We run a touring science show in schools, museums and trade halls, and want a robot figure that greets the audience and moves among it.
It is to be a boxy, metal-clad humanoid with a head, a torso, two arms and two separate legs and feet, driven by radio from a hand-held transmitter.

1. We need five a year, each with its transmitter.
2. Standing with its arms down it may be 1.1 m high without aerial, 700 mm wide and 450 mm deep, to suit our doors and crates.
3. Two people carry it, so the robot may weigh 25 kg.
4. It rolls both ways and turns on the spot, at 0.25 m/s or more. The audience should not see how. Floors are indoor and dry, uneven by up to 3 mm, with taped cables 3 mm high.
5. Each arm lifts by itself from hanging to level in front within 4 s, and stays up without power. The head turns 50 degrees each way.
6. Visitors will touch it. A moving arm may press with at most 10 N at the fingertips, and holding an arm or the head must not break a drive. A hanging arm takes 75 N sideways at the hand. A push of 40 N anywhere on chest or back must not topple the robot.
7. A stop button on the robot, found at a glance, cuts all motors and survives a 150 N blow without toppling it. Losing the radio signal also stops it.
8. It runs for an hour on 12 V and charges without being opened.
9. Our crew must be able to change batteries and circuit boards with hand tools.
10. This is a mid-priced product: looks and repair count for more than the last saving.
11. The maker is a small sheet-metal shop with some turning and milling. Five a year pay for no moulds or press dies, and its tumbler for breaking edges takes pieces up to 300 mm long.

The designer's answer:

**What the brief loads**

My first estimate was 18.4 kg for robot and transmitter. From the pieces' volumes and catalogue weights they come to about 21.5 kg, of which the robot is 21.1 kg or 207 N. I estimate its centre of mass 333 mm up and 5 mm ahead of the middle. Three cases govern: 40 N at the torso's top edge, 710 mm up (28 N m); 75 N on a hand 300 mm from the shoulder axis (22.5 N m); and 150 N on the stop button.

**Standing and rolling**

1. *It rolls on wheels hidden in rigid feet.* Walking legs would need many more drives and would balance badly when pushed. Two 100 mm drive wheels, 290 mm apart, steer by their difference in speed. A single castor on the centre line would hang in plain sight in the 138 mm gap between the feet, so each foot has its own. The covers end 10 mm above the floor.

2. *The castors are sprung.* Four rigid wheels on an uneven floor stand on three, and a drive wheel may lose its grip. Going forward, each castor carries 207 × 105 / 303 / 2 = 36 N. A spring holds its plunger on a stop with about 49 N, so the robot stands level until the floor makes a castor yield, by up to 8 mm.

3. *A worm gear motor drives each wheel.* At 60 rpm the wheel gives 0.31 m/s. The rated 1.5 N m gives 1.5 / 0.05 = 30 N of pull per tyre. In reverse the castors stand nearer the drive wheels and carry 207 × 105 / 271 / 2 = 40 N each; lifting both 40 mm castors over a 3 mm cable then takes about 2 × 40 × 10.5 / 17 = 49 N, against 60 N. An Oldham coupling takes up to 1.9 mm of offset between folded parts.

4. *Four acetal skids catch a push.* On its wheels alone the robot would go forward over the drive wheels at 207 × 0.105 / 0.71 = 31 N. The skids sit at heel and toe, 7 mm off the floor, and move the front tipping edge from 110 to 215 mm ahead of the middle. The heels reach as far back as the toes reach forward: 50 mm shorter, they would let a push on the chest just after reversing topple the robot at about 27.5 / 0.71 = 39 N.

**A light frame under the metal**

5. *Aluminium 5052 sheet in three thicknesses:* 0.91 mm for skins, 1.9 mm for floors and 3.04 mm where loads enter. The torso's walls, about 0.58 m², weigh 1.4 kg; in steel of that thickness they would weigh 4.1 kg. That uses up most of the mass in hand before feet, arms and head are counted.

6. *Load runs through a frame.* Folded foot chassis carry two solid 19 × 25.4 mm posts per leg, then a hip plate, four angle uprights and a shoulder deck. The torso's skins are riveted on. Two channels tie the rear halves of the feet together.

**Arms that give way**

7. *Worm gear motors lift the arms.* A spur gearbox could let a raised arm sink without power. The 10 rpm unit runs at half speed, 30 degrees/s, so level takes 3 s. A level arm needs an estimated 0.55 N m; the motor gives 3.5 N m.

8. *A slip clutch sits between motor and arm.* The nearest fingertip is 282 mm from the axis, so the bare motor would press with 3.5 / 0.282 = 12 N, and a worm can't be pushed back. Five disc springs press two linings with 335 N: 2 × 0.25 × 335 × 0.012 = 2.0 N m, or 7.1 N at that fingertip before the arm's own weight is added. Set to 2.5 N m, the clutch would let an arm that comes down from level press with (2.5 + 0.55) / 0.282 = 10.8 N.

9. *The sideways push goes into the frame.* A 12 mm steel shaft runs in two bronze bushes 51 mm apart: 22.5 / 0.051 = 440 N on each. Their bracket is bolted to the deck, and its top is folded into a rail riveted to the front and back uprights. Each arm is a closed welded box, 42 mm thick.

**The head**

10. *A 37 mm spur gear motor turns it through 20 and 60 teeth.* Gravity doesn't turn a head, so it needs no worm or brake. 20 rpm / 3 is 40 degrees/s; it runs at 30. The gear is itself the plate of a clutch that slips at about 3.5 N m. The spindle is hollow for the lamp and aerial leads; with 60 degrees each way they need no slip ring.

11. *Cams and switches end each travel:* arms from 20 degrees behind hanging to 100 in front. A hardened pin meets the end of a slot 5 degrees further on.

**Stopping and power**

12. *The stop button is struck downward,* on a yellow box on the chest. Facing forward, 150 N at 0.64 m would make 96 N m and throw the robot over. Downward, it acts 50 mm ahead of the drive wheels: 7.5 N m against 207 × 0.105 = 22 N m. The button cuts the current to the coils of two relays, whose contacts are in series.

13. *A 6 V, 4.5 Ah lead-acid battery lies in each foot,* in series, where it keeps weight low. At an estimated 2.5 A they hold 1.8 h nominal; emptied that fast, lead-acid gives about 60% of it, 1.1 h. All motors stalled draw 7 + 7 + 2 + 2 + 0.8 = 18.8 A, so the main fuse and switch are 20 A and the battery leads 2.5 mm². Leads rise inside the legs to plugs in the hip plate. A socket on the back takes the charger.

**Making five a year**

- Sheet parts: laser, press brake and rolls, no special dies. Pieces too large or too limp for the tumbler are brushed, which also gives the grain.
- Shafts, housings, hubs and bushes: turned, some then milled. Neck gears: hobbed.
- Leg posts and uprights: sawn from stock and drilled in jigs.
- Arms and neck sleeve: TIG welded. Ears: spun.
- Transmitter case, lid and battery door: printed in PETG, which needs no mould.
- Bought: motors, wheels, castors, bearings, disc springs, switches, lamps, batteries, receiver, aerials.

**Assembly and service**

1. Press nuts into the chassis; fit wheel motors and ties, then wheels, castors and batteries from below.
2. Add foot covers, hoods, skids and legs, then the hip plate, leg shells, uprights and board tray.
3. Build all three upper drives on the deck on the bench, and rivet it in.
4. Fit boards and leads, then sides, roof, back and front.
5. Fit stop box, arms, head, face and hatches.

Boards lie behind a 300 × 220 mm opening in the chest, the upper drives behind two of 120 × 92 mm. Battery trays unscrew from under the feet, so the robot must be laid down for that.

**Check against the brief**

- Size: met; 1,000 mm high, 619 wide over the shoulder screws, 441 deep, against 1,100, 700 and 450.
- Mass: met at an estimated 21.1 kg against 25; weigh the first one.
- Speed, turning on the spot and hidden wheels: met; 0.31 m/s against 0.25, a motor per wheel, covers down to 10 mm.
- Uneven floor and cables: to be tested, above all backing over a cable. I estimate 48 N left on a tyre with 3 mm of unevenness; full pull needs 30 / 0.75 = 40 N. The skids limit any threshold to 6 mm.
- Arm lift, holding and head turn: met; 3 s against 4, worm, 60 degrees each way against 50.
- Fingertip force: 7.1 N with the arm hanging, and more as it comes down from level, where its weight adds to the clutch: (2.0 + 0.55) / 0.282 = 9.0 N. The clutch may reach 10 × 0.282 - 0.55 = 2.27 N m, only 13% more, and friction can scatter further: set each nut by the force measured at the fingertip; to be tested. Wear lowers the slip torque, so the nuts need resetting.
- Held arm or head: to be tested. A held arm makes its clutch slip. A held head stalls its motor at the current limit, and the clutch slips when somebody twists the head by force.
- 75 N on a hanging hand: pushed at its middle, the robot stands, 75 × 0.357 = 27 N m against 207 × 0.145 = 30, but the castor on the loaded side yields and the robot leans until the heel skid there touches. At the hand's top edge it is 75 × 0.404 = 30 N m, so the robot may lean about 5 degrees, onto both skids of that foot. Their outer edges are 227 mm from the middle and the lean brings the centre of mass 30 mm nearer, so they still hold 207 × (0.227 - 0.03) = 41 N m. The arm's strength is to be tested. With the arm raised, the same push tips the robot. The brief asks this only of a hanging arm, but a fall could hurt somebody. This stays open: ask the buyer whether one of the crew can always stay beside the robot and keep visitors off a raised arm; if not, the skids must stand wider.
- 40 N on chest or back: met; from behind, about 55 N at the top edge. From the front, just after reversing, the castors point forward and help it over: about 37.5 / 0.71 = 53 N there, and about 42 N at the head, 0.9 m up. Leaning on the head can topple it; that is open too, and calls for ballast in the feet.
- Stop button: red on yellow, it is found at a glance from the front. Its relays feed all five motors; the cut is to be tested with the finished boards. It does not topple the robot; the blow on the box is to be tested.
- Signal loss: to be tested with the controller's program.
- One hour: to be tested; above 0.6 × 4.5 = 2.7 A it takes larger batteries. Charging closed: met.
- Field changes: met, with the robot laid down for batteries.
- Cost: not costed. No moulds or press dies: met.

One more open point: driven against a table edge, the robot pitches onto its skids and the tyres spin. The buyer must say whether it needs a bumper switch.

design.py (build123d, millimetres) builds the pieces and their assembly, and ends with product, the parts list, where each made piece names the folder of its shop programs. Its other words: bodies: what moves as one, the first standing still; joins: how the copies of a body hold; joints: a tree, each at 0 in the pose drawn; flexible: thin and springy; stops: copies that meet at the end of a range; couples: gears, screws, belts and cables; followers: pushed along until they touch; rolls: how it runs on the floor; springs: their two ends; cables: drawn only; order: each copy with the way it comes from, and how far; show: about six seconds of the product at work; set: formed after fitting; along: threaded on before the wire is fixed; beside: lies by the product; yearly: how many are made in a year; spec: the ratings, loads, sizes and flows of such a product; drives: what moves each axis; tools: tool points with their payload. Part 1 of 5:

FILE: design.py
"""F5-A: a radio-controlled show robot of folded aluminium sheet. It faces +y."""
import math

from build123d import *


# ---------------------------------------------------------------- sheet and holes
SKIN, PLATE, HEAVY = 0.91, 1.9, 3.04  # aluminium 5052
BEND = {SKIN: 1, PLATE: 2.5, HEAVY: 4}  # inside radius
CORNER = {t: r + t for t, r in BEND.items()}  # outside radius
RELIEF = 1  # a corner's notch reaches this far past the bend
SEAM = 0.3  # gap between two flanges
EDGE_BREAK = 0.2  # brushed onto the cut edges of large sheets that a hand meets; small ones are tumbled
CLEAR = {2: 2.4, 3: 3.4, 4: 4.5, 5: 5.5, 6: 6.6}
CLINCH = {4: (5.4, 7.9, 2), 5: (6.4, 8.7, 2), 6: (8.7, 11, 4)}  # hole, body, height
M3_WASHER = (7, 3.2, 0.5)  # ISO 7089
RIVET_HOLE, BIG_RIVET_HOLE, STANDOFF_HOLE = 3.3, 4.9, 4.2
GROMMET_HOLE, MOTOR_GROMMET_HOLE, LINK_HOLE = 16, 12, 8
ACCESS_HOLE, PANEL_HOLE = 8, 22.3  # for a driver; IEC 60947-5-1 hole for 22 mm lamps and buttons
WAYS = {"+X": (1, 0, 0), "-X": (-1, 0, 0), "+Y": (0, 1, 0), "-Y": (0, -1, 0), "+Z": (0, 0, 1), "-Z": (0, 0, -1)}
UP, DOWN = (Align.CENTER, Align.CENTER, Align.MIN), (Align.CENTER, Align.CENTER, Align.MAX)

# ---------------------------------------------------------------- limit switch, stop button, lamp and lock screw, from their data sheets
LIMIT_HX = -8.6  # lever's hinge along x
LIMIT_HY = 7.6  # lever's hinge above the mounting holes
LIMIT_REACH = 16  # lever's length from its hinge
LIMIT_LIFT = 12.5  # lever's slope at rest
LIMIT_WIDE = 3.6  # lever width
LIMIT_ROLLER = 4.8  # roller diameter, 0 for a plain lever
LIMIT_RISE = 3.4  # roller's axis above the lever
LIMIT_L = 19.8  # case length
LIMIT_H = 10.2  # case height
LIMIT_T = 6.4  # case thickness
LIMIT_BELOW = 2.9  # mounting holes above the case's foot
LIMIT_PITCH = 9.5  # between the mounting holes
LIMIT_HOLE = 2.35  # mounting hole
LIMIT_PX = -2.5  # plunger from the middle, along x
LIMIT_PD = 2  # plunger diameter
LIMIT_TX = [-8, 0.8, 8]  # terminals along x
LIMIT_TERM_W = 3.2  # terminal width
LIMIT_TERM_L = 6.4  # terminal length
LIMIT_TERM_T = 0.5  # terminal thickness
LIMIT_EYE = 1.6  # hole in the terminal, 0 for none
STOP_D = 22  # threaded body in the hole
STOP_COLLAR = 29.5  # collar diameter
STOP_COLLAR_H = 11  # collar height
STOP_HEAD = 40  # mushroom head diameter
STOP_HEAD_H = 19  # head height
STOP_RISE = 39  # head's top above the panel, without a key
STOP_TRAVEL = 5  # travel to the latch
STOP_KEY_D = 0  # lock barrel in the head, 0 for twist release
STOP_PANEL = 2  # panel thickness that it is drawn for
STOP_MAX_PANEL = 5  # thickest panel
STOP_NUT = 29  # fixing ring diameter
STOP_NUT_H = 6  # fixing ring height
STOP_DEEP = 47  # depth behind the panel's front, without solder tabs
STOP_BLOCK_W = 10  # width of one contact block
STOP_BLOCK_L = 38  # length of the contact blocks
STOP_BLOCKS = 1  # contact blocks side by side
STOP_SCREW = 5.5  # head of a terminal screw, turned from behind (0: solder tabs)
STOP_TERM_W = 0  # solder tab's width (0: screw terminals)
STOP_TERM_T = 0  # solder tab's thickness
STOP_TERM_L = 0  # solder tab's length
LAMP_D = 22  # body's thread
LAMP_HEAD = 29  # collar diameter
LAMP_FRONT = 12  # height in front of the panel
LAMP_DEPTH = 42  # depth behind the panel's front face
LAMP_SEAL = [28]  # outside diameter of the rubber ring under the collar, 1 mm thick, on sealed sizes
LAMP_NUT = 29  # nut diameter
LAMP_NUTH = 5  # nut thickness
LAMP_PANEL = 2  # panel thickness that the nut is drawn for
LAMP_SCREW = 6.5  # terminal screw's head
LOCK_D = 4  # thread, major diameter
LOCK_L = 5  # length with the tip
LOCK_PITCH = 0.7  # thread pitch, coarse
LOCK_KEY = 2  # hexagon socket, across flats
LOCK_SOCKET = 1.5  # socket depth
LOCK_TIP = 1.9  # tip diameter
LOCK_OUT = 0.9  # how far the tip stands out
LOCK_IN = 1  # how deep the tip sits in the screw


def at(x, y, z, out="+Z"):
    """The seat of a fastener, with its head toward out."""
    return Plane((x, y, z), z_dir=WAYS.get(out, out)).location


def behind(seats, grip):
    """The seats of the nuts on the far side of a stack."""
    return [seat * Pos(0, 0, -grip) * Rot(180, 0, 0) for seat in seats]


def within(frames, seats):
    return [frame * seat for frame in frames for seat in seats]


def span(size, middle=0):
    return middle - size / 2, middle + size / 2


def ring(d, count, start=0, z=0):
    return [Rot(0, 0, start + 360 / count * k) * Pos(d / 2, 0, z) for k in range(count)]


# ---------------------------------------------------------------- feet: origin on the floor under the right leg
TRACK, HEEL_Y, SKIRT, FOOT_TOP = 290, -220, 10, 145  # the heel reaches far enough back for a push on the chest
TOE_Y = 220  # far enough ahead of the drive wheels to carry a skid
FOOT_L, FOOT_MID = TOE_Y - HEEL_Y, (TOE_Y + HEEL_Y) / 2
FOOT_IN, FOOT_OUT = -76, 86
CHASSIS_IN, CHASSIS_OUT = FOOT_IN + SKIN, FOOT_OUT - SKIN
CHASSIS_L, CHASSIS_LOW, CHASSIS_TOP = FOOT_L - 10, 15, 138
CHASSIS_ROOF = CHASSIS_TOP - HEAVY
WINDOWS, WINDOW_H, WINDOW_Z = ((CHASSIS_IN, 110, 120), (CHASSIS_OUT, -72, 76)), 62, 81  # wall, middle, length; they lighten the walls where little load passes
LIP_Z, LIP_W, LIP_SLOT = 19, 24, 4  # lips that carry the battery tray
LIPS = ((CHASSIS_IN, 1, 76, 25), (CHASSIS_OUT, -1, 32, 8))  # wall, way, length, screws; the outer lip passes between the battery's terminals
HOOD_Y, HOOD_Z, HOOD_OUT, HOOD_FOOT = (-12, 134), (18, 96), 137, 16
CAP_D, CAP_Z = 42, 80
TIE_Y, TIE_W, TIE_TOP, TIE_BOLT_Z, TIE_BOLT_PITCH = (-191, -68), 50, 42, 25, 24
TIE_L = TRACK + 2 * CHASSIS_IN
WHEEL_D, WHEEL_W, WHEEL_HUB, AXLE_Y = 100, 25, 30, 110
AXLE_Z = WHEEL_D / 2
CRADLE_W, CRADLE_L, CRADLE_LOW, CRADLE_SLOT = 108, 72, 22, 25.2
CRADLE_IN = CRADLE_W / 2 - HEAVY
BEARING = (10, 26, 8)  # 6000-2Z
BEARING_BORE, JOURNAL, COUPLING_SEAT = 25.99, 10.01, 9.97  # M7, k6, and a slip fit
HOUSING_PCD, HOUSING_FLANGE, HOUSING_SEAT, HOUSING_PILOT, HOUSING_PILOT_L = 42, 9, 10, 25, 2.5  # the pilot seats in the end of the cradle's slot
HOUSING = [(21, -HOUSING_PILOT_L, 0.5), (HOUSING_PILOT, -HOUSING_PILOT_L, 0.5), (HOUSING_PILOT, 0), (54, 0, 0.5), (54, HOUSING_FLANGE, 0.5), (33, HOUSING_FLANGE), (33, 19, 0.5),
           (BEARING_BORE, 19, 0.5), (BEARING_BORE, HOUSING_SEAT), (21, HOUSING_SEAT)]
AXLE_D, AXLE_SHOULDER, JOURNAL_END, AXLE_ENDS = 11.98, 32.9, 41.5, (-41.5, 66.5)
CENTRE_HOLE = (2.3, 2)  # 60 degrees, for the tailstock
AXLE = [(0, AXLE_ENDS[0] + CENTRE_HOLE[1]), (CENTRE_HOLE[0], AXLE_ENDS[0]), (JOURNAL, AXLE_ENDS[0], 0.5), (JOURNAL, -AXLE_SHOULDER), (AXLE_D, -AXLE_SHOULDER, 0.3),
        (AXLE_D, AXLE_SHOULDER, 0.3), (JOURNAL, AXLE_SHOULDER), (JOURNAL, JOURNAL_END), (COUPLING_SEAT, JOURNAL_END + 1), (COUPLING_SEAT, AXLE_ENDS[1], 0.5),
        (CENTRE_HOLE[0], AXLE_ENDS[1]), (0, AXLE_ENDS[1] - CENTRE_HOLE[1])]
CLIP_GROOVE, CLIP_GROOVE_W = 11.5, 1.1  # DIN 471, 12 x 1
KEY_W, KEY_L, KEY_DEEP, KEYWAY_TOP = 4, 20, 2.5, 7.8  # DIN 6885 A
AXLE_FLAT, AXLE_FLAT_L = 4, 11
COUPLING_X, COUPLING_D, COUPLING_L, COUPLING_HUB = 55.5, 25, 25.5, 8  # Oldham: takes the 1.2 by which folded chassis and cradle may set motor and axle apart
COUPLING_TENON, COUPLING_DISC_BORE, COUPLING_SCREW_L = (7, 4), 14, 8
SKID_L, SKID_H, SKID_T, SKID_R, SKID_GAP = 44, 40, 12, 3, 7  # one at each heel and toe, clear of the floor until the robot pitches
SKID_Y, SKID_SCREW_Z, SKID_PITCH = (HEEL_Y + SKID_L / 2 + 2, TOE_Y - SKID_L / 2 - 2), 38, 20
CASTOR_Y, CASTOR_H, CASTOR_D, CASTOR_TRAIL, CASTOR_W, CASTOR_TREAD = -177, 49, 40, 16, 40, 13  # twin wheels
CASTOR_STEM, CASTOR_COLLAR, CASTOR_PIN, CASTOR_AXLE_D = (11, 22), (16.5, 1.5), (7, 19.5), 6  # the trade's 11 x 22 grip ring stem
# Each castor stands on a plunger that 49 N of spring hold down on its stop, over the 36 to 40 N that it carries.
# On an uneven floor one of the two gives way, at 2 N/mm, and both tyres keep their grip
CASTOR_TRAVEL, COIL_D, COIL_WIRE, COIL_TURNS, COIL_FITTED, COIL_FREE = 8, 14, 1.4, 10, 35, 60
GUIDE_BUSH, GUIDE_BUSH_TIGHT = (20, 23, 15), 0.04  # ISO 3547
PLUNGER_D, PLUNGER_L, PLUNGER_HEAD, PLUNGER_HEAD_H = GUIDE_BUSH[0] - 0.03, CHASSIS_ROOF - CASTOR_TRAVEL - CASTOR_H, 26, 5
COIL_SEAT = PLUNGER_L + CASTOR_TRAVEL - COIL_FITTED
PLUNGER = [(CASTOR_STEM[0], 0, 0.5), (PLUNGER_D, 0, 1), (PLUNGER_D, PLUNGER_L - PLUNGER_HEAD_H), (PLUNGER_HEAD, PLUNGER_L - PLUNGER_HEAD_H), (PLUNGER_HEAD, PLUNGER_L, 0.4),
           (COIL_D + 0.5, PLUNGER_L, 0.4), (COIL_D + 0.5, COIL_SEAT), (CASTOR_STEM[0], COIL_SEAT)]
GUIDE_D, GUIDE_L, GUIDE_FLANGE, GUIDE_FLANGE_T, GUIDE_PCD, GUIDE_RECESS = 32, 73, 56, 8, 44, PLUNGER_HEAD_H + CASTOR_TRAVEL
GUIDE = [(GUIDE_BUSH[1], -GUIDE_L, 0.5), (GUIDE_D, -GUIDE_L, 0.5), (GUIDE_D, -GUIDE_FLANGE_T), (GUIDE_FLANGE, -GUIDE_FLANGE_T, 0.4), (GUIDE_FLANGE, 0, 0.4),
         (PLUNGER_HEAD + 1, 0, 0.4), (PLUNGER_HEAD + 1, -GUIDE_RECESS), (GUIDE_BUSH[1], -GUIDE_RECESS, 0.4)]
GUIDE_AT, GUIDE_HOLES = Pos(0, CASTOR_Y, CHASSIS_ROOF), ring(GUIDE_PCD, 4, 45)
BATTERY, BATTERY_X, PAD_T, PAD_SQUEEZE = (101, 70, 47), 3, 3, 1  # 6 V 4.5 Ah, lying on its side
BATTERY_Z = LIP_Z + PAD_T - PAD_SQUEEZE
BATTERY_TABS = [(BATTERY[0] / 2 + 6, y, BATTERY[2] - 12) for y in (25, -25)]  # plus, minus
TRAY_L, STRAP_W, STRAP_PLAY, STRAP_LIP = 112, 30, 0.5, 14
FUSE = (32, 24, 12)  # in-line holder on the strap
FUSE_AT = Pos(BATTERY_X + 25, 0, BATTERY_Z + BATTERY[2] + SKIN)
WORM_BOX, WORM_END, WORM_CAN, WORM_SHAFT, WORM_OUT, WORM_FLAT = (58, 40, 33), 18, 31.5, 8, 15, 3  # 58 x 40 worm gear motor
WORM_HOLES = [Pos(x, y, 0) for x in (-35, 13) for y in (-15, 15)]
WORM_BOSS_HOLE, WHEEL_CAN_L, SHOULDER_CAN_L = 14, 57, 52  # the wheel unit has a longer can than the stock 1 N m one, its length estimated

WHEEL_AXIS = Plane((0, AXLE_Y, AXLE_Z), (0, 0, -1), (1, 0, 0)).location  # x points at the flats and the key
WHEEL_MOTOR = Plane((CHASSIS_OUT, AXLE_Y, AXLE_Z), (0, 1, 0), (-1, 0, 0)).location
WHEEL_MOTOR_SCREWS = [WHEEL_MOTOR * hole * Pos(0, 0, HEAVY) for hole in WORM_HOLES]
HOUSING_SEATS = [Plane((s * CRADLE_IN, AXLE_Y, AXLE_Z), (0, 1, 0), (-s, 0, 0)).location for s in (1, -1)]
HOUSING_SCREWS = behind(within(HOUSING_SEATS, ring(HOUSING_PCD, 2)), HEAVY)
CRADLE_SCREWS = [at(x, AXLE_Y + y, CHASSIS_ROOF - HEAVY, "-Z") for x in (-25, 25) for y in (-22, 22)]
GUIDE_SCREWS = within([GUIDE_AT * Pos(0, 0, HEAVY)], GUIDE_HOLES)
SKID_SCREWS = [at(FOOT_OUT, y, SKID_SCREW_Z, "+X") for middle in SKID_Y for y in span(SKID_PITCH, middle)]
TRAY_SCREWS = [at(wall + way * 17, s * y, LIP_Z - PLATE, "-Z") for wall, way, _, y in LIPS for s in (-1, 1)]
STRAP_SCREWS = [at(BATTERY_X, y, LIP_Z + SKIN) for y in (-47, 47)]
HOOD_SCREWS = [at(FOOT_OUT + SKIN, y, z, "+X") for y in (HOOD_Y[0] - HOOD_FOOT / 2, HOOD_Y[1] + HOOD_FOOT / 2) for z in (38, 80)]
COVER_SCREWS = [at(FOOT_IN, y, 90, "-X") for y in (-170, 190)]
TIE_BOLTS = [at(CHASSIS_IN + HEAVY, y + s * TIE_BOLT_PITCH / 2, TIE_BOLT_Z, "+X") for y in TIE_Y for s in (-1, 1)]
LINK_WAY = at(CHASSIS_IN + HEAVY, TIE_Y[1], TIE_BOLT_Z, "+X")
MOTOR_WAY = at(CHASSIS_OUT, 5, 78, "+X")
LEG_WAY = at(0, 0, CHASSIS_TOP)

# ---------------------------------------------------------------- legs
LEG_W, LEG_D, LEG_LAP, LEG_GAP, HIP_Z = 140, 150, 10, 0.5, 290
POST, POST_W, POST_TAP, POST_DRILL = 25.4, 19.05, 8, 11  # solid flat bar
POST_X = LEG_W / 2 - 2 * SKIN - POST_W / 2
POST_L = HIP_Z - CHASSIS_TOP
CLEAT_L, CLEAT_H, CLEAT_REACH, CLEAT_BOLT_Z = 134, 34, 70, 22
LEG_HOLES = (90, 120)
LEG_SCREW_Z = (177, 217, 257)
LEG_BOLTS = [at(x * LEG_HOLES[0] / 2, y * LEG_HOLES[1] / 2, CHASSIS_TOP + HEAVY) for x in (-1, 1) for y in (-1, 1)]
HIP_BOLTS = [at(x * LEG_HOLES[0] / 2, y * LEG_HOLES[1] / 2, HIP_Z + PLATE) for y in (1, -1) for x in (-1, 1)]
POST_BOLTS = [at(x, -POST / 2 - HEAVY, z, "-Y") for z in (CHASSIS_TOP + CLEAT_BOLT_Z, HIP_Z - CLEAT_BOLT_Z) for x in (-POST_X, POST_X)]
LEG_SCREWS = [at(s * LEG_W / 2, 0, z, (s, 0, 0)) for s in (1, -1) for z in LEG_SCREW_Z]
FEET = [Pos(TRACK / 2, 0, 0), Pos(-TRACK / 2, 0, 0)]  # right, left


def paired(seats):
    """Seats of the right foot, then their mirror images in the left one."""
    right = [FEET[0] * seat for seat in seats]
    flip = lambda v: (-v.X, v.Y, v.Z)
    return right + [Plane(flip(p.position), flip(p.x_axis.direction), flip(p.z_axis.direction)).location for p in right]


# ---------------------------------------------------------------- torso: origin on the floor under its middle
TORSO_W, TORSO_D, TORSO_TOP, RETURN = 426, 260, 710, 24
ROOF_RISE, ROOF_RUN, ROOF_SKIRT = 12, 30, 17
ROOF_Z = TORSO_TOP + ROOF_RISE
ANGLE, ANGLE_WALL = 25.4, 1.6  # frame uprights
FRAME_X, FRAME_Y = TORSO_W / 2 - 2 * SKIN, 126
FRAME_TOP = TORSO_TOP - ROOF_SKIRT - 1
DECK_Z, FLOOR_FLANGE, FLOOR_LIP = 585, 32, 14
PANEL_X, PANEL_W, PANEL_TOP, PANEL_DEEP, PANEL_FOOT, PANEL_TUCK = 20, 262, 535, 10, 13, 27
PANEL_OPENING = (220, 180)
BACK_SEAM_Z = 526  # the back is two sheets
SEAM_STRIP = (410, 16)  # behind their joint
PANEL_STAY = at(142, -TORSO_D / 2 - PANEL_DEEP, 390, "-Y")  # one small screw beside the disc
DISC_D, DISC_Z = 232, 416
HATCH, HATCH_Z, HATCH_LAP = (300, 220), 436, 18  # opening for boards and plugs
SHOULDER_HATCH, SHOULDER_HATCH_X, SHOULDER_HATCH_Z = (120, 92), 112, 640  # openings for the three upper drives
HATCH_AT = Pos(0, TORSO_D / 2, HATCH_Z)
SHOULDER_HATCHES = [Pos(s * SHOULDER_HATCH_X, TORSO_D / 2, SHOULDER_HATCH_Z) for s in (1, -1)]
BOARD_TRAY_W, BOARD_TRAY_Y, BOARD_TRAY_FLANGE, STANDOFF_L = 230, -48, (150, 24), 10
SOCKET_D = 31
SOCKET_PLATE, SOCKET_PLATE_AT, SOCKET_OFF = (60, 73), Plane.XZ.offset(TORSO_D / 2).location * Pos(-155, 488), (-6, -4)
SOCKET = at(*(SOCKET_PLATE_AT * Pos(*SOCKET_OFF, SKIN)).position, "-Y")
MAIN_SWITCH = Plane((FRAME_X, -85, 548), (0, 0, -1), (1, 0, 0)).location
MAIN_SWITCH_HOLE = 12.2
STOP_BOX_W, STOP_BOX_D, STOP_BOX_Z, STOP_BOX_FOOT = 66, 52, (614, 673), 18  # a box on the chest
STOP_BUTTON = Pos(0, TORSO_D / 2 + 30, STOP_BOX_Z[1]) * Rot(0, 0, 90)  # struck downward, within the feet, so that the blow goes into the floor
STOP_BOX_SCREWS = [at(x, TORSO_D / 2 + PLATE, z, "+Y") for x in (-20, 20) for z in (STOP_BOX_Z[0] - 11, STOP_BOX_Z[1] + 11)]
STOP_PLATE_W, STOP_PLATE_TOP, STOP_PLATE_FOOT = 56, 692, 52  # behind the skin; carries the box on the deck
STOP_PLATE_RIVETS = [at(x, TORSO_D / 2 - y, DECK_Z + HEAVY) for x in (-18, 18) for y in (25, 45)]
STOP_WAY = at(0, TORSO_D / 2 - SKIN, 636, "+Y")
HIP_PLUG_HOLE, HIP_PLUG_L = 20.2, 40  # round M20 connector with 2.5 contacts
HIP_PLUGS = [foot * Pos(0, 0, HIP_Z) for foot in FEET]
SKIN_RIVET_Z = range(320, 681, 60)
SKIN_RIVETS = [at(x * TORSO_W / 2, y * (TORSO_D / 2 - 16), z, (x, 0, 0)) for x in (1, -1) for y in (1, -1) for z in SKIN_RIVET_Z]
ROOF_RIVETS = [at(x * (FRAME_X + SKIN), y, TORSO_TOP - 10, (x, 0, 0)) for x in (1, -1) for y in range(-75, 76, 50)]
HIP_RIVETS, DECK_RIVETS = ([at(x * (FRAME_X - 14), y * FRAME_Y, z + way * dz, (0, y, 0)) for y in (1, -1) for x in (1, -1) for dz in (13, 25)]
                           for z, way in ((HIP_Z, 1), (DECK_Z, -1)))
TRAY_FOOT_RIVETS, TRAY_HEAD_RIVETS = ([at(x, BOARD_TRAY_Y - 14, z, out) for x in range(-60, 61, 40)]
                                      for z, out in ((HIP_Z + 2 * PLATE, "+Z"), (DECK_Z - 2 * PLATE, "-Z")))
PANEL_SCREW_X = [PANEL_X + x for x in (-110, 0, 110)]
PANEL_TOP_SCREWS = [at(x, -TORSO_D / 2 - SKIN, PANEL_TOP + PANEL_FOOT / 2, "-Y") for x in PANEL_SCREW_X]
PANEL_LOW_SCREWS = [at(x, -TORSO_D / 2 + PANEL_TUCK - 8, HIP_Z - SKIN, "-Z") for x in PANEL_SCREW_X]
HATCH_HOLES, SHOULDER_HATCH_HOLES = ([at(s * (size[0] + HATCH_LAP) / 2, SKIN, z, "+Y") for s in (1, -1) for z in rows] for size, rows in ((HATCH, (-100, 0, 100)), (SHOULDER_HATCH, (-36, 36))))
HATCH_SCREWS = within([HATCH_AT], HATCH_HOLES) + within(SHOULDER_HATCHES, SHOULDER_HATCH_HOLES)
DECK_WAYS = [at(x, y, DECK_Z) for x, y in ((165, 85), (165, -85), (-165, -85), (-165, 85), (70, 62), (-70, 62))]  # shoulders, then neck

# ---------------------------------------------------------------- boards: size, and the middle of each keyed socket
BOARD_T, BOARD_EDGE = 1.6, 5
CONTROLLER, WHEEL_DRIVER, JOINT_DRIVER, ENCODER = (170, 110), (100, 80), (100, 80), (96, 56)
CONTROLLER_SOCKETS = {"battery": (-62, -44), "switch": (-77, -12), "charge": (-77, 27), "wheel power": (-34, -44), "joint power": (-14, -44),
                      "wheel signals": (28, -47), "joint signals": (56, -47), "stop": (-60, 47), "eyes": (-44, 47), "right limits": (-14, 47),
                      "neck limits": (14, 47), "left limits": (34, 47), "receiver": (59, 47)}
XT60, XT30, VH, XH = 7.2, 5, 3.96, 2.5  # pitches of the plugs, for 30, 15, 10 and 3 A
WHEEL_SOCKETS = {"power": (-14, 32), "signals": (20, 32), "right": (-22, -32), "left": (22, -32)}
JOINT_SOCKETS = {"power": (-26, 32), "signals": (10, 32), "right": (-28, -31), "neck": (0, -31), "left": (28, -31)}
ENCODER_SOCKETS = {"battery": (-30, -21), "power": (-16, -21), "levers": (16, -21), "aerial": (30, 22)}
CONTROLLER_AT, WHEEL_DRIVER_AT, JOINT_DRIVER_AT = (Plane((x, BOARD_TRAY_Y + STANDOFF_L, z), (-1, 0, 0), (0, 1, 0)).location for x, z in ((20, 482), (56, 365), (-56, 365)))
RECEIVER = (26, 46, 14)
RECEIVER_AT = Plane((-88, BOARD_TRAY_Y + PLATE, 490), (-1, 0, 0), (0, 1, 0)).location


def fixings(size):
    """A board's screws: at its corners, and in the middle of the controller's long sides."""
    return [Pos(x * (size[0] / 2 - BOARD_EDGE), y * (size[1] / 2 - BOARD_EDGE), 0) for x in ((-1, 0, 1) if size == CONTROLLER else (-1, 1)) for y in (-1, 1)]


BOARDS = ((CONTROLLER_AT, CONTROLLER), (WHEEL_DRIVER_AT, WHEEL_DRIVER), (JOINT_DRIVER_AT, JOINT_DRIVER))
BOARD_SEATS = [place * hole for place, size in BOARDS for hole in fixings(size)]

# ---------------------------------------------------------------- travel limits: a stepped cam, two switches that can be set, a pin in an arc slot
SWING, OVERRUN = 60, 5  # each way from the middle of the range
CAM_T, CAM_DWELL, CAM_RAMP, STOP_PIN_D, STOP_SLOT_W = 10, 28, 30, 6, 7  # the dwell's half angle; the ramps' slope
LEVER_TRIP, LEVER_HELD, LEVER_TRAVEL = 7.5, 9, 10.5  # degrees: the switch opens; the roller is on the dwell; the lever is at its end
SWITCH_PAD, SWITCH_SETTING = (40, 14), 1.2  # each way in the pad's slots, for switches that open within 0.8 of their nominal point
SWITCH_HOLES, PAD_HOLES = ([Pos(s * pitch / 2, 0, 0) for s in (-1, 1)] for pitch in (LIMIT_PITCH, 28))
TIP_HOLE = 5  # under the tips of a switch's screws


def switch_seats(dwell):
    """Two switch pads, a quarter turn each way from the cam's nose in the middle of its range."""
    trip, held = ((Pos(LIMIT_HX, LIMIT_HY) * Rot(0, 0, LIMIT_LIFT - turn) * Pos(LIMIT_REACH, LIMIT_RISE)).position for turn in (LEVER_TRIP, LEVER_HELD))
    return [Rot(0, 0, turn) * Pos(-trip.X, -dwell - LIMIT_ROLLER / 2 - held.Y, 0) for turn in (0, 180)]


def cam_corners(dwell, back):
    """The top and the foot of one ramp."""
    crest = Vector(dwell, 0).rotate(Axis.Z, CAM_DWELL)
    return crest, Vector(crest.X - (back - crest.Y) * math.tan(math.radians(CAM_DWELL + CAM_RAMP)), back)


# ---------------------------------------------------------------- shoulders: origin on the axis in the torso's middle, x outward
SHOULDER_Z, ARM_MID, ARM_POSE = 625, 40, (-2, 2)  # middle of the range; right and left arm as they hang
SHOULDERS = [Pos(0, 0, SHOULDER_Z) * Rot(0, 0, turn) for turn in (0, 180)]
MOTOR_WALL, MOTOR_FOOT, BEARING_WALL, BEARING_FOOT, BRACKET_W = 138, 30, 202, 30, 124
BRACKET_DROP = SHOULDER_Z - DECK_Z
MOTOR_BRACKET_W, MOTOR_BRACKET_TOP = 92, 26
RAIL_TOP, RAIL_W, RAIL_TAB = 44, 28, 40  # the bearing bracket's top is folded into a rail that ties it to both uprights
RAIL_RIVETS = [at(x * (FRAME_X - 14), y * FRAME_Y, SHOULDER_Z + RAIL_TOP - dz, (0, y, 0)) for y in (1, -1) for x in (1, -1) for dz in (17, 32)]
BUSH, BUSH_FLANGE, BUSH_T, BUSH_TIGHT = (12, 18, 12), 24, 3, 0.03  # flanged sintered bush, r7 outside
QUILL_D, QUILL_L, QUILL_FLANGE_D, QUILL_FLANGE = 26, 57, 78, 6
QUILL_HOLES = ring(70, 4, 45)  # the flange bridges the arc slot, and is screwed on outside it
QUILL = [(BUSH[1], 0, 0.4), (QUILL_D, 0, 0.4), (QUILL_D, HEAVY), (QUILL_FLANGE_D, HEAVY, 0.4), (QUILL_FLANGE_D, HEAVY + QUILL_FLANGE, 0.4),
         (QUILL_D, HEAVY + QUILL_FLANGE), (QUILL_D, QUILL_L, 0.4), (BUSH[1], QUILL_L, 0.4)]
QUILL_X, END_FLOAT = BEARING_WALL - HEAVY, 0.2
SHOULDER_CAM, SHOULDER_PIN_R, DRIVE_PIN_L, PIN_SUNK = (34, 21), 27, 45, 2.7  # radii of the cam's dwell and back
SHAFT_X = QUILL_X - BUSH_T - END_FLOAT - CAM_T
CROSS_PIN_D, CROSS_PIN_L, CROSS_PIN_WALL, CROSS_PIN_SLOT = 4, 24, 0.8, 0.48  # ISO 8752, 4.4 across when free; driven through cam and shaft on the bench
CLUTCH_X, CLUTCH_SEAT, CLUTCH_L, CLUTCH_D, CLUTCH_FACE, CLUTCH_FLAT = MOTOR_WALL + 4.5, 13.5, 40, 16, 32, 7
CLUTCH_BOSS, CLUTCH_SCREW_Z, CLUTCH_THREAD_Z, CLUTCH_FLAT_Z, CLUTCH_PITCH = 22, 5, 26, 19, 1.5
CLUTCH_HUB = [(WORM_SHAFT, 0, 0.4), (CLUTCH_BOSS, 0, 0.4), (CLUTCH_BOSS, 9.5), (CLUTCH_FACE, 9.5, 0.3), (CLUTCH_FACE, CLUTCH_SEAT, 0.3), (CLUTCH_D, CLUTCH_SEAT), (CLUTCH_D, CLUTCH_L, 1), (WORM_SHAFT, CLUTCH_L, 0.3)]
LINING_T, CLUTCH_BORE = 1.5, 16.3
SPRINGS, SPRING_D, SPRING_T, SPRING_FREE = 5, 31.5, 0.8, 1.85  # DIN 2093 C 31.5, stacked in series
SPRING_FITTED = SPRING_FREE - 0.22  # nearly three quarters of a turn of the nut, 1.1 in all: 335 N, of which 0.1 of wear takes 7 %
CLUTCH_NUT, CLUTCH_NUT_H = 25.4, 8  # sets the slip torque; a brass-tipped screw locks it
CLUTCH_STACK = [CLUTCH_X + CLUTCH_SEAT + sum((LINING_T, HEAVY, LINING_T, PLATE, SPRINGS * SPRING_FITTED)[:k]) for k in range(6)]
CLUTCH_LOCK = at(0, CLUTCH_D / 2, CLUTCH_NUT_H / 2, "+Y")  # in the nut; the tip bears on the thread, opposite the flat


def spring_stack(fitted):
    """Every other disc is turned over; the first lies on its rim."""
    return [Pos(0, 0, (k + k % 2) * fitted) * Rot(180 * (k % 2), 0, 0) for k in range(SPRINGS)]


def axial(x):
    """On the shoulder's axis, z outward and x toward the cam's nose."""
    return Plane((x, 0, 0), (0, 0, 1), (1, 0, 0)).location


SHOULDER_MOTOR = Plane((MOTOR_WALL, 0, 0), (0, -1, 0), (1, 0, 0)).location
SHOULDER_MOTOR_SCREWS = [SHOULDER_MOTOR * hole * Pos(0, 0, HEAVY) for hole in WORM_HOLES]
SHOULDER_STATION = axial(QUILL_X) * Rot(180, 0, 0)  # the bracket's face toward the cam
QUILL_SCREWS = within([SHOULDER_STATION], QUILL_HOLES)
MOTOR_BRACKET_BOLTS = [at(MOTOR_WALL + HEAVY - 20, y, -BRACKET_DROP - PLATE, "-Z") for y in (-32, 32)]
BEARING_BRACKET_BOLTS = [at(BEARING_WALL - 17, y, -BRACKET_DROP - PLATE, "-Z") for y in (-45, 0, 45)]
TURNED = [frame * Rot(s * (pose - ARM_MID), 0, 0) for frame, s, pose in zip(SHOULDERS, (1, -1), ARM_POSE)]

# ---------------------------------------------------------------- arms: origin on the shoulder's axis in the arm's middle plane
ARM_R, ARM_W, ELBOW_Z, FOREARM_DIP, WRIST_Y, CROOK_Z = 55, 40, -185, 30, 95, -207
ARM_IN, DRUM_X = 263, 217.5
ARM_X = ARM_IN + SKIN + ARM_W / 2
DIP = math.tan(math.radians(FOREARM_DIP))
ELBOW_CORNER = ELBOW_Z - ARM_R * math.tan(math.radians(45 - FOREARM_DIP / 2))
WRIST_LOW, WRIST_TOP = ELBOW_CORNER - (WRIST_Y + ARM_R) * DIP, CROOK_Z - (WRIST_Y - ARM_R) * DIP
HAND_W, HAND_H, HAND_Z = 64, 95, -268
HAND_KNUCKLE, HAND_L, HAND_OPEN, HAND_TIP_R = 40, 60, 64, 10  # fixed pincer
HAND_INSET = (HAND_W - ARM_W) / 2 - SKIN
HAND_RIVETS = [at(x, WRIST_Y + PLATE, HAND_Z + z, "+Y") for x in (-10, 10) for z in (-12, 12)]
ARM_HUB_X, ARM_HUB_D, ARM_HUB_PCD, ARM_HUB_FLANGE, ARM_HUB_WAIST = QUILL_X + QUILL_L + BUSH_T + END_FLOAT, 36, 27, 8, 22  # goes in through the cover, which bears on it
ARM_HUB_L = ARM_X + ARM_W / 2 - ARM_HUB_X
ARM_HUB = [(BUSH[0], 0, 0.5), (ARM_HUB_D, 0, 0.5), (ARM_HUB_D, ARM_HUB_L, 0.5), (BUSH[0], ARM_HUB_L, 0.4)]
ARM_HUB_HOLES = ring(ARM_HUB_PCD, 4, 45)
ARM_KEY_X, ARM_CAP_X = ARM_HUB_X + 18, ARM_X + ARM_W / 2 + SKIN  # a key drives the arm; one screw holds its cap on the shaft's end
SHAFT_D, SHAFT_L, SHAFT_TAP, SHAFT_DRILL = 11.96, ARM_CAP_X - SHAFT_X, 12, 15
SHAFT = [(0, 0), (SHAFT_D, 0, 0.5), (SHAFT_D, SHAFT_L, 0.5), (CENTRE_HOLE[0], SHAFT_L), (0, SHAFT_L - CENTRE_HOLE[1])]
SHOULDER_FELT = (112, 92, 5)
ARMS = [Pos(s * ARM_X, 0, SHOULDER_Z) * Rot(pose, 0, 0) for s, pose in zip((1, -1), ARM_POSE)]

# ---------------------------------------------------------------- neck
NECK_D, HEAD_LOW, NECK_FELT, NECK_OPENING = 132, 792, (136, 116, 3), 116
NECK_H = HEAD_LOW - NECK_FELT[2] - END_FLOAT - ROOF_Z
SPINDLE_D, SPINDLE_BORE, SPINDLE_Z, SPINDLE_FIT, SPINDLE_THREAD_L, NECK_BUSH_BORE = 24.96, 9.52, 552, 25, 13, 25.2
COLUMN_H, COLUMN_D, COLUMN_BORE, COLUMN_PILOT, COLUMN_PCD, COLUMN_WAIST, COLUMN_FLANGE = 80, 56, 31, 35, 46, 38, 8
COLUMN = [(COLUMN_BORE, -PLATE, 0.4), (COLUMN_PILOT, -PLATE, 0.4), (COLUMN_PILOT, 0), (COLUMN_D, 0, 0.4), (COLUMN_D, COLUMN_H, 0.4), (COLUMN_PILOT, COLUMN_H), (COLUMN_PILOT, COLUMN_H + HEAVY, 0.4), (COLUMN_BORE, COLUMN_H + HEAVY, 0.4)]
COLUMN_HOLES = ring(COLUMN_PCD, 3, 90)
NECK_BUSH = [(NECK_BUSH_BORE, -15, 0.4), (COLUMN_BORE + 0.08, -15, 0.5), (COLUMN_BORE + 0.08, 0), (COLUMN_PILOT, 0), (COLUMN_PILOT, BUSH_T, 0.3), (NECK_BUSH_BORE, BUSH_T, 0.5)]
NECK_CAM, NECK_PIN_R, NECK_PIN_L, SWITCH_PLATE = (42, 25), 33, 16, (84, 136)
NECK_STATION = Pos(0, 0, DECK_Z + COLUMN_H + HEAVY) * Rot(0, 0, -90)
MODULE, PINION_TEETH, GEAR_TEETH, BACKLASH = 1, 20, 60, 0.1
NECK_CENTRES, TEETH_Z = MODULE * (PINION_TEETH + GEAR_TEETH) / 2, 570
GEAR_BORE, GEAR_FACE, PINION_HUB_D, PINION_FACE, PINION_SCREW_Z = CLUTCH_D + 0.1, 7.9, 16, 8.6, -3.5
GEAR = [(GEAR_BORE, 0, 0.4), (MODULE * (GEAR_TEETH + 2), 0), (MODULE * (GEAR_TEETH + 2), GEAR_FACE), (GEAR_BORE, GEAR_FACE, 0.4)]
# The gear is the plate of a slip clutch, between two of the shoulders' washers; the upper one lies under the lower bush and keeps the head from being lifted out.
NECK_SPRING_FITTED = SPRING_FREE - 0.5  # 580 N
NECK_CLUTCH, SPINDLE_STEP = Pos(0, 0, TEETH_Z - PLATE) * Rot(180, 0, 0), TEETH_Z + GEAR_FACE + PLATE - SPINDLE_Z
SPUR_D, SPUR_OFF, SPUR_L, SPUR_SHAFT, SPUR_FLAT, SPUR_BOSS = 37, 7, 57.3, 6, 2.5, 12  # 37 mm gear motor
PINION = [(SPUR_SHAFT, -8, 0.3), (PINION_HUB_D, -8, 0.4), (PINION_HUB_D, 0), (MODULE * (PINION_TEETH + 2), 0), (MODULE * (PINION_TEETH + 2), PINION_FACE), (SPUR_SHAFT, PINION_FACE, 0.3)]
SPUR_HOLES = within([Pos(0, -SPUR_OFF, 0)], ring(31, 3, 30))
NECK_MOTOR = Pos(0, NECK_CENTRES, DECK_Z) * Rot(180, 0, 0)
PINION_AT = Pos(0, NECK_CENTRES, TEETH_Z) * Rot(0, 0, 90 + 180 / PINION_TEETH)

# ---------------------------------------------------------------- head: origin in its middle
HEAD_W, HEAD_H, HEAD_D, HEAD_CUT, HEAD_FLANGE, HEAD_SEAM = 380, 208, 180, 40, 17, -45
HEAD = Pos(0, 0, HEAD_LOW + HEAD_H / 2)
HEAD_FLOOR, HEAD_FLOOR_Z = (240, 120), SKIN - HEAD_H / 2
HEAD_HUB_D, HEAD_HUB_PCD, HEAD_HUB_FLANGE, HEAD_HUB_SEAT, HEAD_HUB_SCREW_Z = 42, 60, 7, 25, 16
HEAD_HUB = [(SPINDLE_FIT, 0, 0.8), (72, 0, 0.4), (72, HEAD_HUB_FLANGE, 0.4), (HEAD_HUB_D, HEAD_HUB_FLANGE), (HEAD_HUB_D, 30, 0.5), (20, 30, 1), (20, HEAD_HUB_SEAT), (SPINDLE_FIT, HEAD_HUB_SEAT)]
HEAD_HUB_AT = Pos(0, 0, HEAD_FLOOR_Z + PLATE) * Rot(0, 0, 90)
SPINDLE_L = HEAD_LOW + SKIN + PLATE + HEAD_HUB_SEAT - SPINDLE_Z
SPINDLE = [(SPINDLE_BORE, 0, 0.6), (CLUTCH_D, 0, 1), (CLUTCH_D, SPINDLE_STEP), (SPINDLE_D, SPINDLE_STEP, 0.5), (SPINDLE_D, SPINDLE_L, 0.5), (SPINDLE_BORE, SPINDLE_L, 0.8)]
NECK_CAM_Z = NECK_STATION.position.Z + BUSH_T + SKIN - SPINDLE_Z
DOG, DOG_SCREW_L, DOG_PLAY = {5: (3.5, 2.5), 6: (4, 3)}, 12, 0.1  # ISO 4028 dog points, diameter and length
DOG_FLOOR = {d: SPINDLE_FIT / 2 + 0.5 - length for d, (_, length) in DOG.items()}  # of their holes in the spindle, from its axis
DOG_Z = {5: NECK_CAM_Z + CAM_T / 2, 6: SPINDLE_L - HEAD_HUB_SEAT + HEAD_HUB_SCREW_Z}  # cam, head hub
EAR_D, EAR_H, EAR_R = 80, 15, 8
EARS = [at(s * (HEAD_W / 2 + EAR_H), 0, 0, (-s, 0, 0)) for s in (1, -1)]
EYES = [Plane((x, HEAD_D / 2, 28), (1, 0, 0), (0, 1, 0)).location for x in (75, -75)]
MOUTH_SLOTS, MOUTH_PITCH, MOUTH_SLOT, MOUTH_Z = 11, 14, (36, 6), -48
AERIAL_AT, AERIAL_L, AERIAL_COLLAR, AERIAL_HOLE, AERIAL_WASHER = Pos(0, 0, HEAD_H / 2), 250, 2.5, 6, (14, 3.2, 1)
AERIAL_SPIGOT = (AERIAL_HOLE - 0.2, 0.8)
AERIAL_BUSH = [(AERIAL_WASHER[1], -AERIAL_SPIGOT[1]), (AERIAL_SPIGOT[0], -AERIAL_SPIGOT[1]), (AERIAL_SPIGOT[0], 0), (AERIAL_WASHER[0], 0), (AERIAL_WASHER[0], AERIAL_COLLAR, 0.8), (AERIAL_WASHER[1], AERIAL_COLLAR)]


def round_head(y, along, up):
    """Seats in a row round the rim: top, bottom, then both sides."""
    return [at(x, y, s * HEAD_H / 2, (0, 0, s)) for s in (1, -1) for x in along] + [at(s * HEAD_W / 2, y, z, (s, 0, 0)) for s in (1, -1) for z in up]


HEAD_RIVETS = round_head(9 - HEAD_D / 2, range(-125, 126, 50), (-54, -4, 46))
FACE_SCREWS = round_head(HEAD_D / 2 - 9, (-110, 110), (-54, 46))
HEAD_FLOOR_RIVETS = [at(x, y, -HEAD_H / 2, "-Z") for x in (-105, 105) for y in (-25, 25)]
HEAD_HUB_SCREWS = behind(within([HEAD_HUB_AT], ring(HEAD_HUB_PCD, 4, 45)), SKIN + PLATE)

# ---------------------------------------------------------------- transmitter: origin on the floor, in its closed face
BOX_W, BOX_H, BOX_D, BOX_R, BOX_WALL, LID_T, BOX_AERIAL_L = 120, 147, 52, 4, 2.4, 3, 595
BOX = Pos(380, -160, 0)
BOX_BOSS, BOX_PILOT, BOX_POST_H = 9, 2.3, 8
LID_SCREWS = [at(s * (BOX_W / 2 - 6), BOX_D + LID_T, z, "+Y") for s in (-1, 1) for z in (16, BOX_H - 6)]  # uneven, so that the lid fits one way only
BOX_PLATE, BOX_PLATE_AT = (52, 24), Pos(18, 0, 26)
ENCODER_AT = Plane((0, BOX_WALL + BOX_POST_H, 90), (-1, 0, 0), (0, 1, 0)).location
LEVERS = [Plane((x, BOX_D, z), (0, 0, 1), (0, 1, 0)).location for z in (60, 105) for x in (-35, 0, 35)]  # power, then five axes
LEVER_HOLE = 6.4
BLOCK, BLOCK_PLAY = (51, 17.5, 26.5), 0.4  # 9 V battery with its clip
BLOCK_AT = Pos(0, BOX_D - BLOCK_PLAY - BLOCK[1] / 2, BOX_WALL + BLOCK[2] / 2)
BLOCK_RIBS, BLOCK_LEAD_X, BLOCK_LEAD_SLOT = 24, 20, 5  # the battery lies on two ribs, with its slack lead beneath it
DOOR_W, DOOR_H, DOOR_PITCH, INSERT = 74, 32, 62, (4, 5)  # the battery's door, flush in the lid's lower edge, on two heat-set inserts
DOOR_SCREWS = [at(x, BOX_D + LID_T, DOOR_H / 2, "+Y") for x in span(DOOR_PITCH)]
AERIAL_SUNK, AERIAL_SOCKET, AERIAL_BOSS, SHELF_T, SHELF_D = 25, 6.3, 14, 3, 44  # the whip stands in a long boss, on a shelf across the case
BOX_AERIAL = Pos(0, BOX_D / 2 + 8, BOX_H - AERIAL_SUNK)


# ---------------------------------------------------------------- strain relief: tie mounts, x along the leads
MOUNT, MOUNT_BORE, MOUNT_RISE = (19, 19, 3), 7.4, 7.2
LEG_MOUNTS = within(FEET, [Plane((0, POST / 2, CHASSIS_TOP + 20), (0, 0, 1), (0, -1, 0)).location])
SIDE_MOUNTS = [Plane((s * FRAME_X, s * 70, 520), (0, 0, -1), (-s, 0, 0)).location for s in (1, -1)]
TRAY_MOUNTS = [Plane((x, BOARD_TRAY_Y + PLATE, 553), (x, 0, 0), (0, 1, 0)).location for x in (30, -45)]
HEAD_MOUNT = HEAD * Plane((0, 30, HEAD_H / 2 - SKIN), (0, -1, 0), (0, 0, -1)).location

# ================================================================ sketches and features that many pieces share
def strip(t, *path):
    """The section of a sheet that is bent along a path of corners; the metal lies on the left. A third number is a rolled radius."""
    points = [Vector(*corner[:2]) for corner in path]
    ways = [(b - a).normalized() for a, b in zip(points, points[1:])]
    left = [Vector(-way.Y, way.X) for way in ways]
    with BuildSketch() as sketch:
        with BuildLine():
            for depth in (0, t):
                here = points[0] + left[0] * depth
                for k in range(1, len(points) - 1):
                    turn = math.atan2(ways[k - 1].cross(ways[k]).Z, ways[k - 1].dot(ways[k]))
                    radius = path[k][2] if len(path[k]) > 2 else CORNER[t] if turn > 0 else BEND[t]
                    back = radius * math.tan(abs(turn) / 2)
                    start = points[k] - ways[k - 1] * back + left[k - 1] * depth
                    if (start - here).length > 1e-6:
                        Line(here, start)
                    here = points[k] + ways[k] * back + left[k] * depth
                    TangentArc(start, here, tangent=ways[k - 1])
                Line(here, points[-1] + left[-1] * depth)
            for k in (0, -1):
                Line(points[k], points[k] + left[k] * t)
        make_face()
    return sketch.sketch


def flange(edge, t, angle, root, flat, tip=None):
    """Bends a flange on a free edge (x along it, y outward, z into the metal), and gives the flange's own free edge."""
    with BuildSketch(Plane(edge * Plane.XZ.location)) as section:
        Rectangle(root, t, align=(Align.CENTER, Align.MIN))
    revolve(section.sketch, (edge * Pos(0, 0, CORNER[t])).x_axis, angle)
    leg = edge * Pos(0, 0, CORNER[t]) * Rot(angle, 0, 0) * Pos(0, 0, -CORNER[t])
    with BuildSketch(Plane(leg)) as face:
        Polygon((-root / 2, 0), (root / 2, 0), ((tip or root) / 2, flat), (-(tip or root) / 2, flat), align=None)
    extrude(face.sketch, t)
    return leg * Pos(0, flat, 0)


def break_edges(sheet, size, t=SKIN, shortest=0):
    """Chamfers a sheet's outline, windows and slots on both faces, but not its round holes. Size 0 leaves it as the laser cuts it."""
    if size:
        normals = {}
        for face in sheet.faces():
            for edge in face.edges():
                if not edge.is_closed and edge.length > shortest and abs(edge.length - t) > 0.001:
                    normals.setdefault(edge, []).append(face.normal_at(edge @ 0.5))
        chamfer([edge for edge, (one, other) in normals.items() if one.dot(other) < 0.5], size)


def broken(profile):
    """A turned profile of (diameter, z) or (diameter, z, chamfer), as (radius, z) with its chamfers."""
    points, out = [Vector(p[0] / 2, p[1]) for p in profile], []
    for k, p in enumerate(profile):
        near = (points[k - 1], points[(k + 1) % len(points)])
        out += [points[k] + (q - points[k]).normalized() * p[2] for q in near] if len(p) > 2 else [points[k]]
    return [(p.X, p.Y) for p in out]


def turned(profile):
    with BuildSketch(Plane.XZ) as sketch:
        Polygon(*broken(profile), align=None)
    return sketch.sketch

def slab(xs, ys, zs, mode=Mode.ADD):
    with Locations((sum(xs) / 2, sum(ys) / 2, sum(zs) / 2)):
        Box(*(abs(b - a) for a, b in (xs, ys, zs)), mode=mode)


def drill(seats, d, depth=8):
    with Locations(*seats):
        Cylinder(d / 2, 2 * depth, mode=Mode.SUBTRACT)


def cross_hole(z, d, reach, way="+X"):
    """For a set screw, from the axis outward."""
    with Locations(at(0, 0, z, way)):
        Cylinder(d / 2, reach, align=UP, mode=Mode.SUBTRACT)


def key_seat(z):
    """In a 12 mm shaft, on +x."""
    with BuildSketch(Plane.YZ.offset(6 - KEY_DEEP)) as seat:
        with Locations((0, z)):
            SlotOverall(KEY_L, KEY_W, rotation=90)
    extrude(seat.sketch, KEY_W, mode=Mode.SUBTRACT)


def stop_slot(station, radius):
    half = SWING + OVERRUN - math.degrees((STOP_SLOT_W - STOP_PIN_D) / 2 / radius)
    with BuildSketch(Plane(station)) as slot:
        with BuildLine(mode=Mode.PRIVATE):
            arc = CenterArc((0, 0), radius, -half, 2 * half)
        SlotArc(arc, STOP_SLOT_W)
    return slot.sketch


def switch_holes(pads):
    drill(within(pads, PAD_HOLES), 3)  # tapped M3
    drill(within(pads, SWITCH_HOLES), TIP_HOLE)


def make_washer(d, bore, t):
    with BuildPart() as washer:
        with BuildSketch():
            Circle(d / 2)
            if bore:
                Circle(bore / 2, mode=Mode.SUBTRACT)
        extrude(amount=t)
    return washer.part


def make_sleeve(d, length):
    """Rolled from a strip, with a welded seam on +x."""
    with BuildPart() as sleeve:
        with BuildSketch():
            Circle(d / 2)
            Circle(d / 2 - SKIN, mode=Mode.SUBTRACT)
        extrude(amount=length)
    return sleeve.part


def handed(part):
    with BuildPart() as other:
        add(part)
        mirror(about=Plane.YZ, mode=Mode.REPLACE)
    return other.part


# ================================================================ feet
def make_right_chassis(edge_break=EDGE_BREAK):
    top = [(CHASSIS_OUT, CHASSIS_TOP), (CHASSIS_IN, CHASSIS_TOP)]
    notch = LIP_Z + CORNER[HEAVY] + 2 * RELIEF
    with BuildPart() as chassis:
        extrude(Plane.XZ.offset(-FOOT_MID) * strip(HEAVY, (CHASSIS_OUT, CHASSIS_LOW), *top, (CHASSIS_IN, CHASSIS_LOW)), CHASSIS_L / 2, both=True)
        for wall, way, length, _ in LIPS:
            slab(span(LIP_W, wall), span(length + 2 * LIP_SLOT), (0, notch), Mode.SUBTRACT)
            extrude(Plane.XZ * strip(HEAVY, *[(wall, notch), (wall, LIP_Z), (wall + way * LIP_W, LIP_Z)][::way]), length / 2, both=True)
        for wall, middle, length in WINDOWS:
            with BuildSketch(Plane.YZ.offset(wall)):
                with Locations((middle, WINDOW_Z)):
                    RectangleRounded(length, WINDOW_H, 10)
            extrude(amount=HEAVY + 1, both=True, mode=Mode.SUBTRACT)
        drill(LEG_BOLTS, CLINCH[6][0])
        drill(CRADLE_SCREWS, CLINCH[5][0])
        drill(TIE_BOLTS + GUIDE_SCREWS + SKID_SCREWS, CLEAR[5])
        drill(WHEEL_MOTOR_SCREWS, CLEAR[4])
        drill([WHEEL_MOTOR], WORM_BOSS_HOLE)
        drill(behind(TIE_BOLTS + WHEEL_MOTOR_SCREWS, CHASSIS_IN - CHASSIS_OUT + HEAVY), ACCESS_HOLE)
        drill(HOOD_SCREWS + COVER_SCREWS + TRAY_SCREWS, CLINCH[4][0])
        drill([LINK_WAY], LINK_HOLE)
        drill([MOTOR_WAY], MOTOR_GROMMET_HOLE)
        drill([LEG_WAY], GROMMET_HOLE)
        break_edges(chassis, edge_break, HEAVY)
    return chassis.part


def make_left_chassis(edge_break=EDGE_BREAK):
    return handed(make_right_chassis(edge_break))


def make_right_foot_cover(edge_break=EDGE_BREAK):
    width, middle, edge = FOOT_OUT - FOOT_IN, (FOOT_IN + FOOT_OUT) / 2, CORNER[SKIN] + RELIEF
    wall = (SKIRT, FOOT_TOP - CORNER[SKIN] - RELIEF)
    with BuildPart() as cover:
        extrude(Plane.XZ.offset(-FOOT_MID) * strip(SKIN, (FOOT_OUT, SKIRT), (FOOT_OUT, FOOT_TOP), (FOOT_IN, FOOT_TOP), (FOOT_IN, SKIRT)), FOOT_L / 2 - edge, both=True)
        extrude(Plane.YZ.offset(middle) * strip(SKIN, (TOE_Y, SKIRT), (TOE_Y, FOOT_TOP), (HEEL_Y, FOOT_TOP), (HEEL_Y, SKIRT)), width / 2 - edge, both=True)
        for s in (1, -1):  # heel and toe lap over the ends of the sides
            slab((FOOT_IN, FOOT_OUT), span(SKIN, FOOT_MID + s * (FOOT_L - SKIN) / 2), wall)
            slab(span(SKIN, middle + s * (width - SKIN) / 2), span(FOOT_L - 2 * (SKIN + SEAM), FOOT_MID), wall)
        slab(span(CLEAT_L + 3), span(2 * CLEAT_REACH + 4), span(4, FOOT_TOP), Mode.SUBTRACT)  # under the leg
        slab(span(4, FOOT_OUT), (HOOD_Y[0] + 4, HOOD_Y[1] - 4), (0, HOOD_Z[1] - 6), Mode.SUBTRACT)  # under the hood
        slab(span(4, FOOT_IN), (HEEL_Y + SKIN + 0.1, TIE_Y[0] + TIE_W / 2 + 0.5), (0, TIE_TOP + 0.5), Mode.SUBTRACT)
        slab(span(4, FOOT_IN), span(TIE_W + 1, TIE_Y[1]), (0, TIE_TOP + 0.5), Mode.SUBTRACT)
        drill(HOOD_SCREWS + COVER_SCREWS, CLEAR[4])
        drill(SKID_SCREWS, CLEAR[5])
        break_edges(cover, edge_break)
    return cover.part


def make_left_foot_cover(edge_break=EDGE_BREAK):
    return handed(make_right_foot_cover(edge_break))


def make_right_hood(edge_break=EDGE_BREAK):
    (back, front), (low, top), edge = HOOD_Y, HOOD_Z, CORNER[SKIN] + RELIEF
    with BuildPart() as hood:
        extrude(Plane.XY.offset(low) * strip(SKIN, (FOOT_OUT + SKIN, back - HOOD_FOOT), (FOOT_OUT + SKIN, back), (HOOD_OUT, back),
                                             (HOOD_OUT, front), (FOOT_OUT + SKIN, front), (FOOT_OUT + SKIN, front + HOOD_FOOT)), top - edge - low)
        extrude(Plane.XZ.offset(-(back + front) / 2) * strip(SKIN, (HOOD_OUT, low), (HOOD_OUT, top), (FOOT_OUT + SEAM, top)), (front - back) / 2 - edge, both=True)
        slab((FOOT_OUT + SEAM, HOOD_OUT - edge), HOOD_Y, (top - SKIN, top))  # the top laps over both ends
        for y in (back + SKIN / 2, front - SKIN / 2):
            slab((FOOT_OUT + edge, HOOD_OUT - edge), span(SKIN, y), (low, top - SKIN - SEAM))
        drill(HOOD_SCREWS, CLEAR[4])
        break_edges(hood, edge_break)
    return hood.part


def make_left_hood(edge_break=EDGE_BREAK):
    return handed(make_right_hood(edge_break))


def make_heel_cap():
    return make_washer(CAP_D, 0, SKIN)


def make_foot_tie():
    edge = CORNER[PLATE] + RELIEF
    with BuildPart() as tie:
        extrude(Plane.YZ * strip(PLATE, (TIE_W / 2, SKIRT), (TIE_W / 2, TIE_TOP), (-TIE_W / 2, TIE_TOP), (-TIE_W / 2, SKIRT)), TIE_L / 2 - edge, both=True)
        extrude(Plane.XZ * strip(PLATE, (TIE_L / 2, CHASSIS_LOW), (TIE_L / 2, TIE_TOP), (-TIE_L / 2, TIE_TOP), (-TIE_L / 2, CHASSIS_LOW)), TIE_W / 2 - edge, both=True)
        for s in (1, -1):
            slab(span(TIE_L - 2 * SEAM), span(PLATE, s * (TIE_W - PLATE) / 2), (SKIRT, TIE_TOP - edge))
            drill([at(s * TIE_L / 2, y * TIE_BOLT_PITCH / 2, TIE_BOLT_Z, "+X") for y in (-1, 1)], CLINCH[5][0])
            drill([at(s * TIE_L / 2, 0, TIE_BOLT_Z, "+X")], LINK_HOLE + 1.5)  # clears the barb of the grommet
    return tie.part


def make_wheel_cradle():
    half = CRADLE_W / 2
    with BuildPart() as cradle:
        extrude(Plane.XZ.offset(-AXLE_Y) * strip(HEAVY, (half, CRADLE_LOW), (half, CHASSIS_ROOF), (-half, CHASSIS_ROOF), (-half, CRADLE_LOW)), CRADLE_L / 2, both=True)
        with BuildSketch(Plane.YZ):  # the housings' pilots slide in from below
            with Locations((AXLE_Y, 0)):
                SlotCenterToCenter(2 * AXLE_Z, CRADLE_SLOT, rotation=90)
        extrude(amount=CRADLE_W, both=True, mode=Mode.SUBTRACT)
        drill(HOUSING_SCREWS + CRADLE_SCREWS, CLEAR[5])
    return cradle.part


def make_bearing_housing():
    with BuildPart() as housing:
        revolve(turned(HOUSING), Axis.Z)
        with PolarLocations(HOUSING_PCD / 2, 2):
            Hole(5 / 2)  # tapped M5
    return housing.part


def make_axle():
    with BuildPart() as axle:
        revolve(turned(AXLE), Axis.Z)
        with BuildSketch(Plane.XZ):
            with Locations(*[(CLIP_GROOVE / 2, s * (WHEEL_HUB + CLIP_GROOVE_W) / 2) for s in (1, -1)]):
                Rectangle(1, CLIP_GROOVE_W, align=(Align.MIN, Align.CENTER))
        revolve(axis=Axis.Z, mode=Mode.SUBTRACT)
        key_seat(0)
        slab((AXLE_FLAT, AXLE_D), span(AXLE_D), (AXLE_ENDS[1] - AXLE_FLAT_L, AXLE_ENDS[1]), Mode.SUBTRACT)
    return axle.part


def make_castor_guide():
    with BuildPart() as guide:
        revolve(turned(GUIDE), Axis.Z)
        with Locations(*GUIDE_HOLES):
            Hole(5 / 2)  # tapped M5
    return guide.part


def make_castor_plunger():
    with BuildPart() as plunger:
        revolve(turned(PLUNGER), Axis.Z)
    return plunger.part


def make_castor_spring():
    return make_washer(COIL_D, COIL_D - 2 * COIL_WIRE, COIL_FITTED)


def make_skid():
    """Its sole lies on x = 0."""
    with BuildPart() as skid:
        with BuildSketch() as outline:
            Rectangle(SKID_H, SKID_L, align=(Align.MIN, Align.CENTER))
            fillet(outline.vertices().group_by(Axis.X)[0], SKID_R)
        extrude(amount=SKID_T)
        with Locations(*[(SKID_SCREW_Z - SKID_GAP, y) for y in span(SKID_PITCH)]):
            Hole(5 / 2)  # tapped M5
    return skid.part


def make_battery_tray():
    with BuildPart() as tray:
        with BuildSketch(Plane.XY.offset(LIP_Z)):
            with Locations(((CHASSIS_IN + CHASSIS_OUT) / 2, 0)):
                RectangleRounded(CHASSIS_OUT - CHASSIS_IN - 18, TRAY_L, 6)
        extrude(amount=-PLATE)
        drill(TRAY_SCREWS, CLEAR[4])
        drill(STRAP_SCREWS, CLINCH[4][0])
    return tray.part
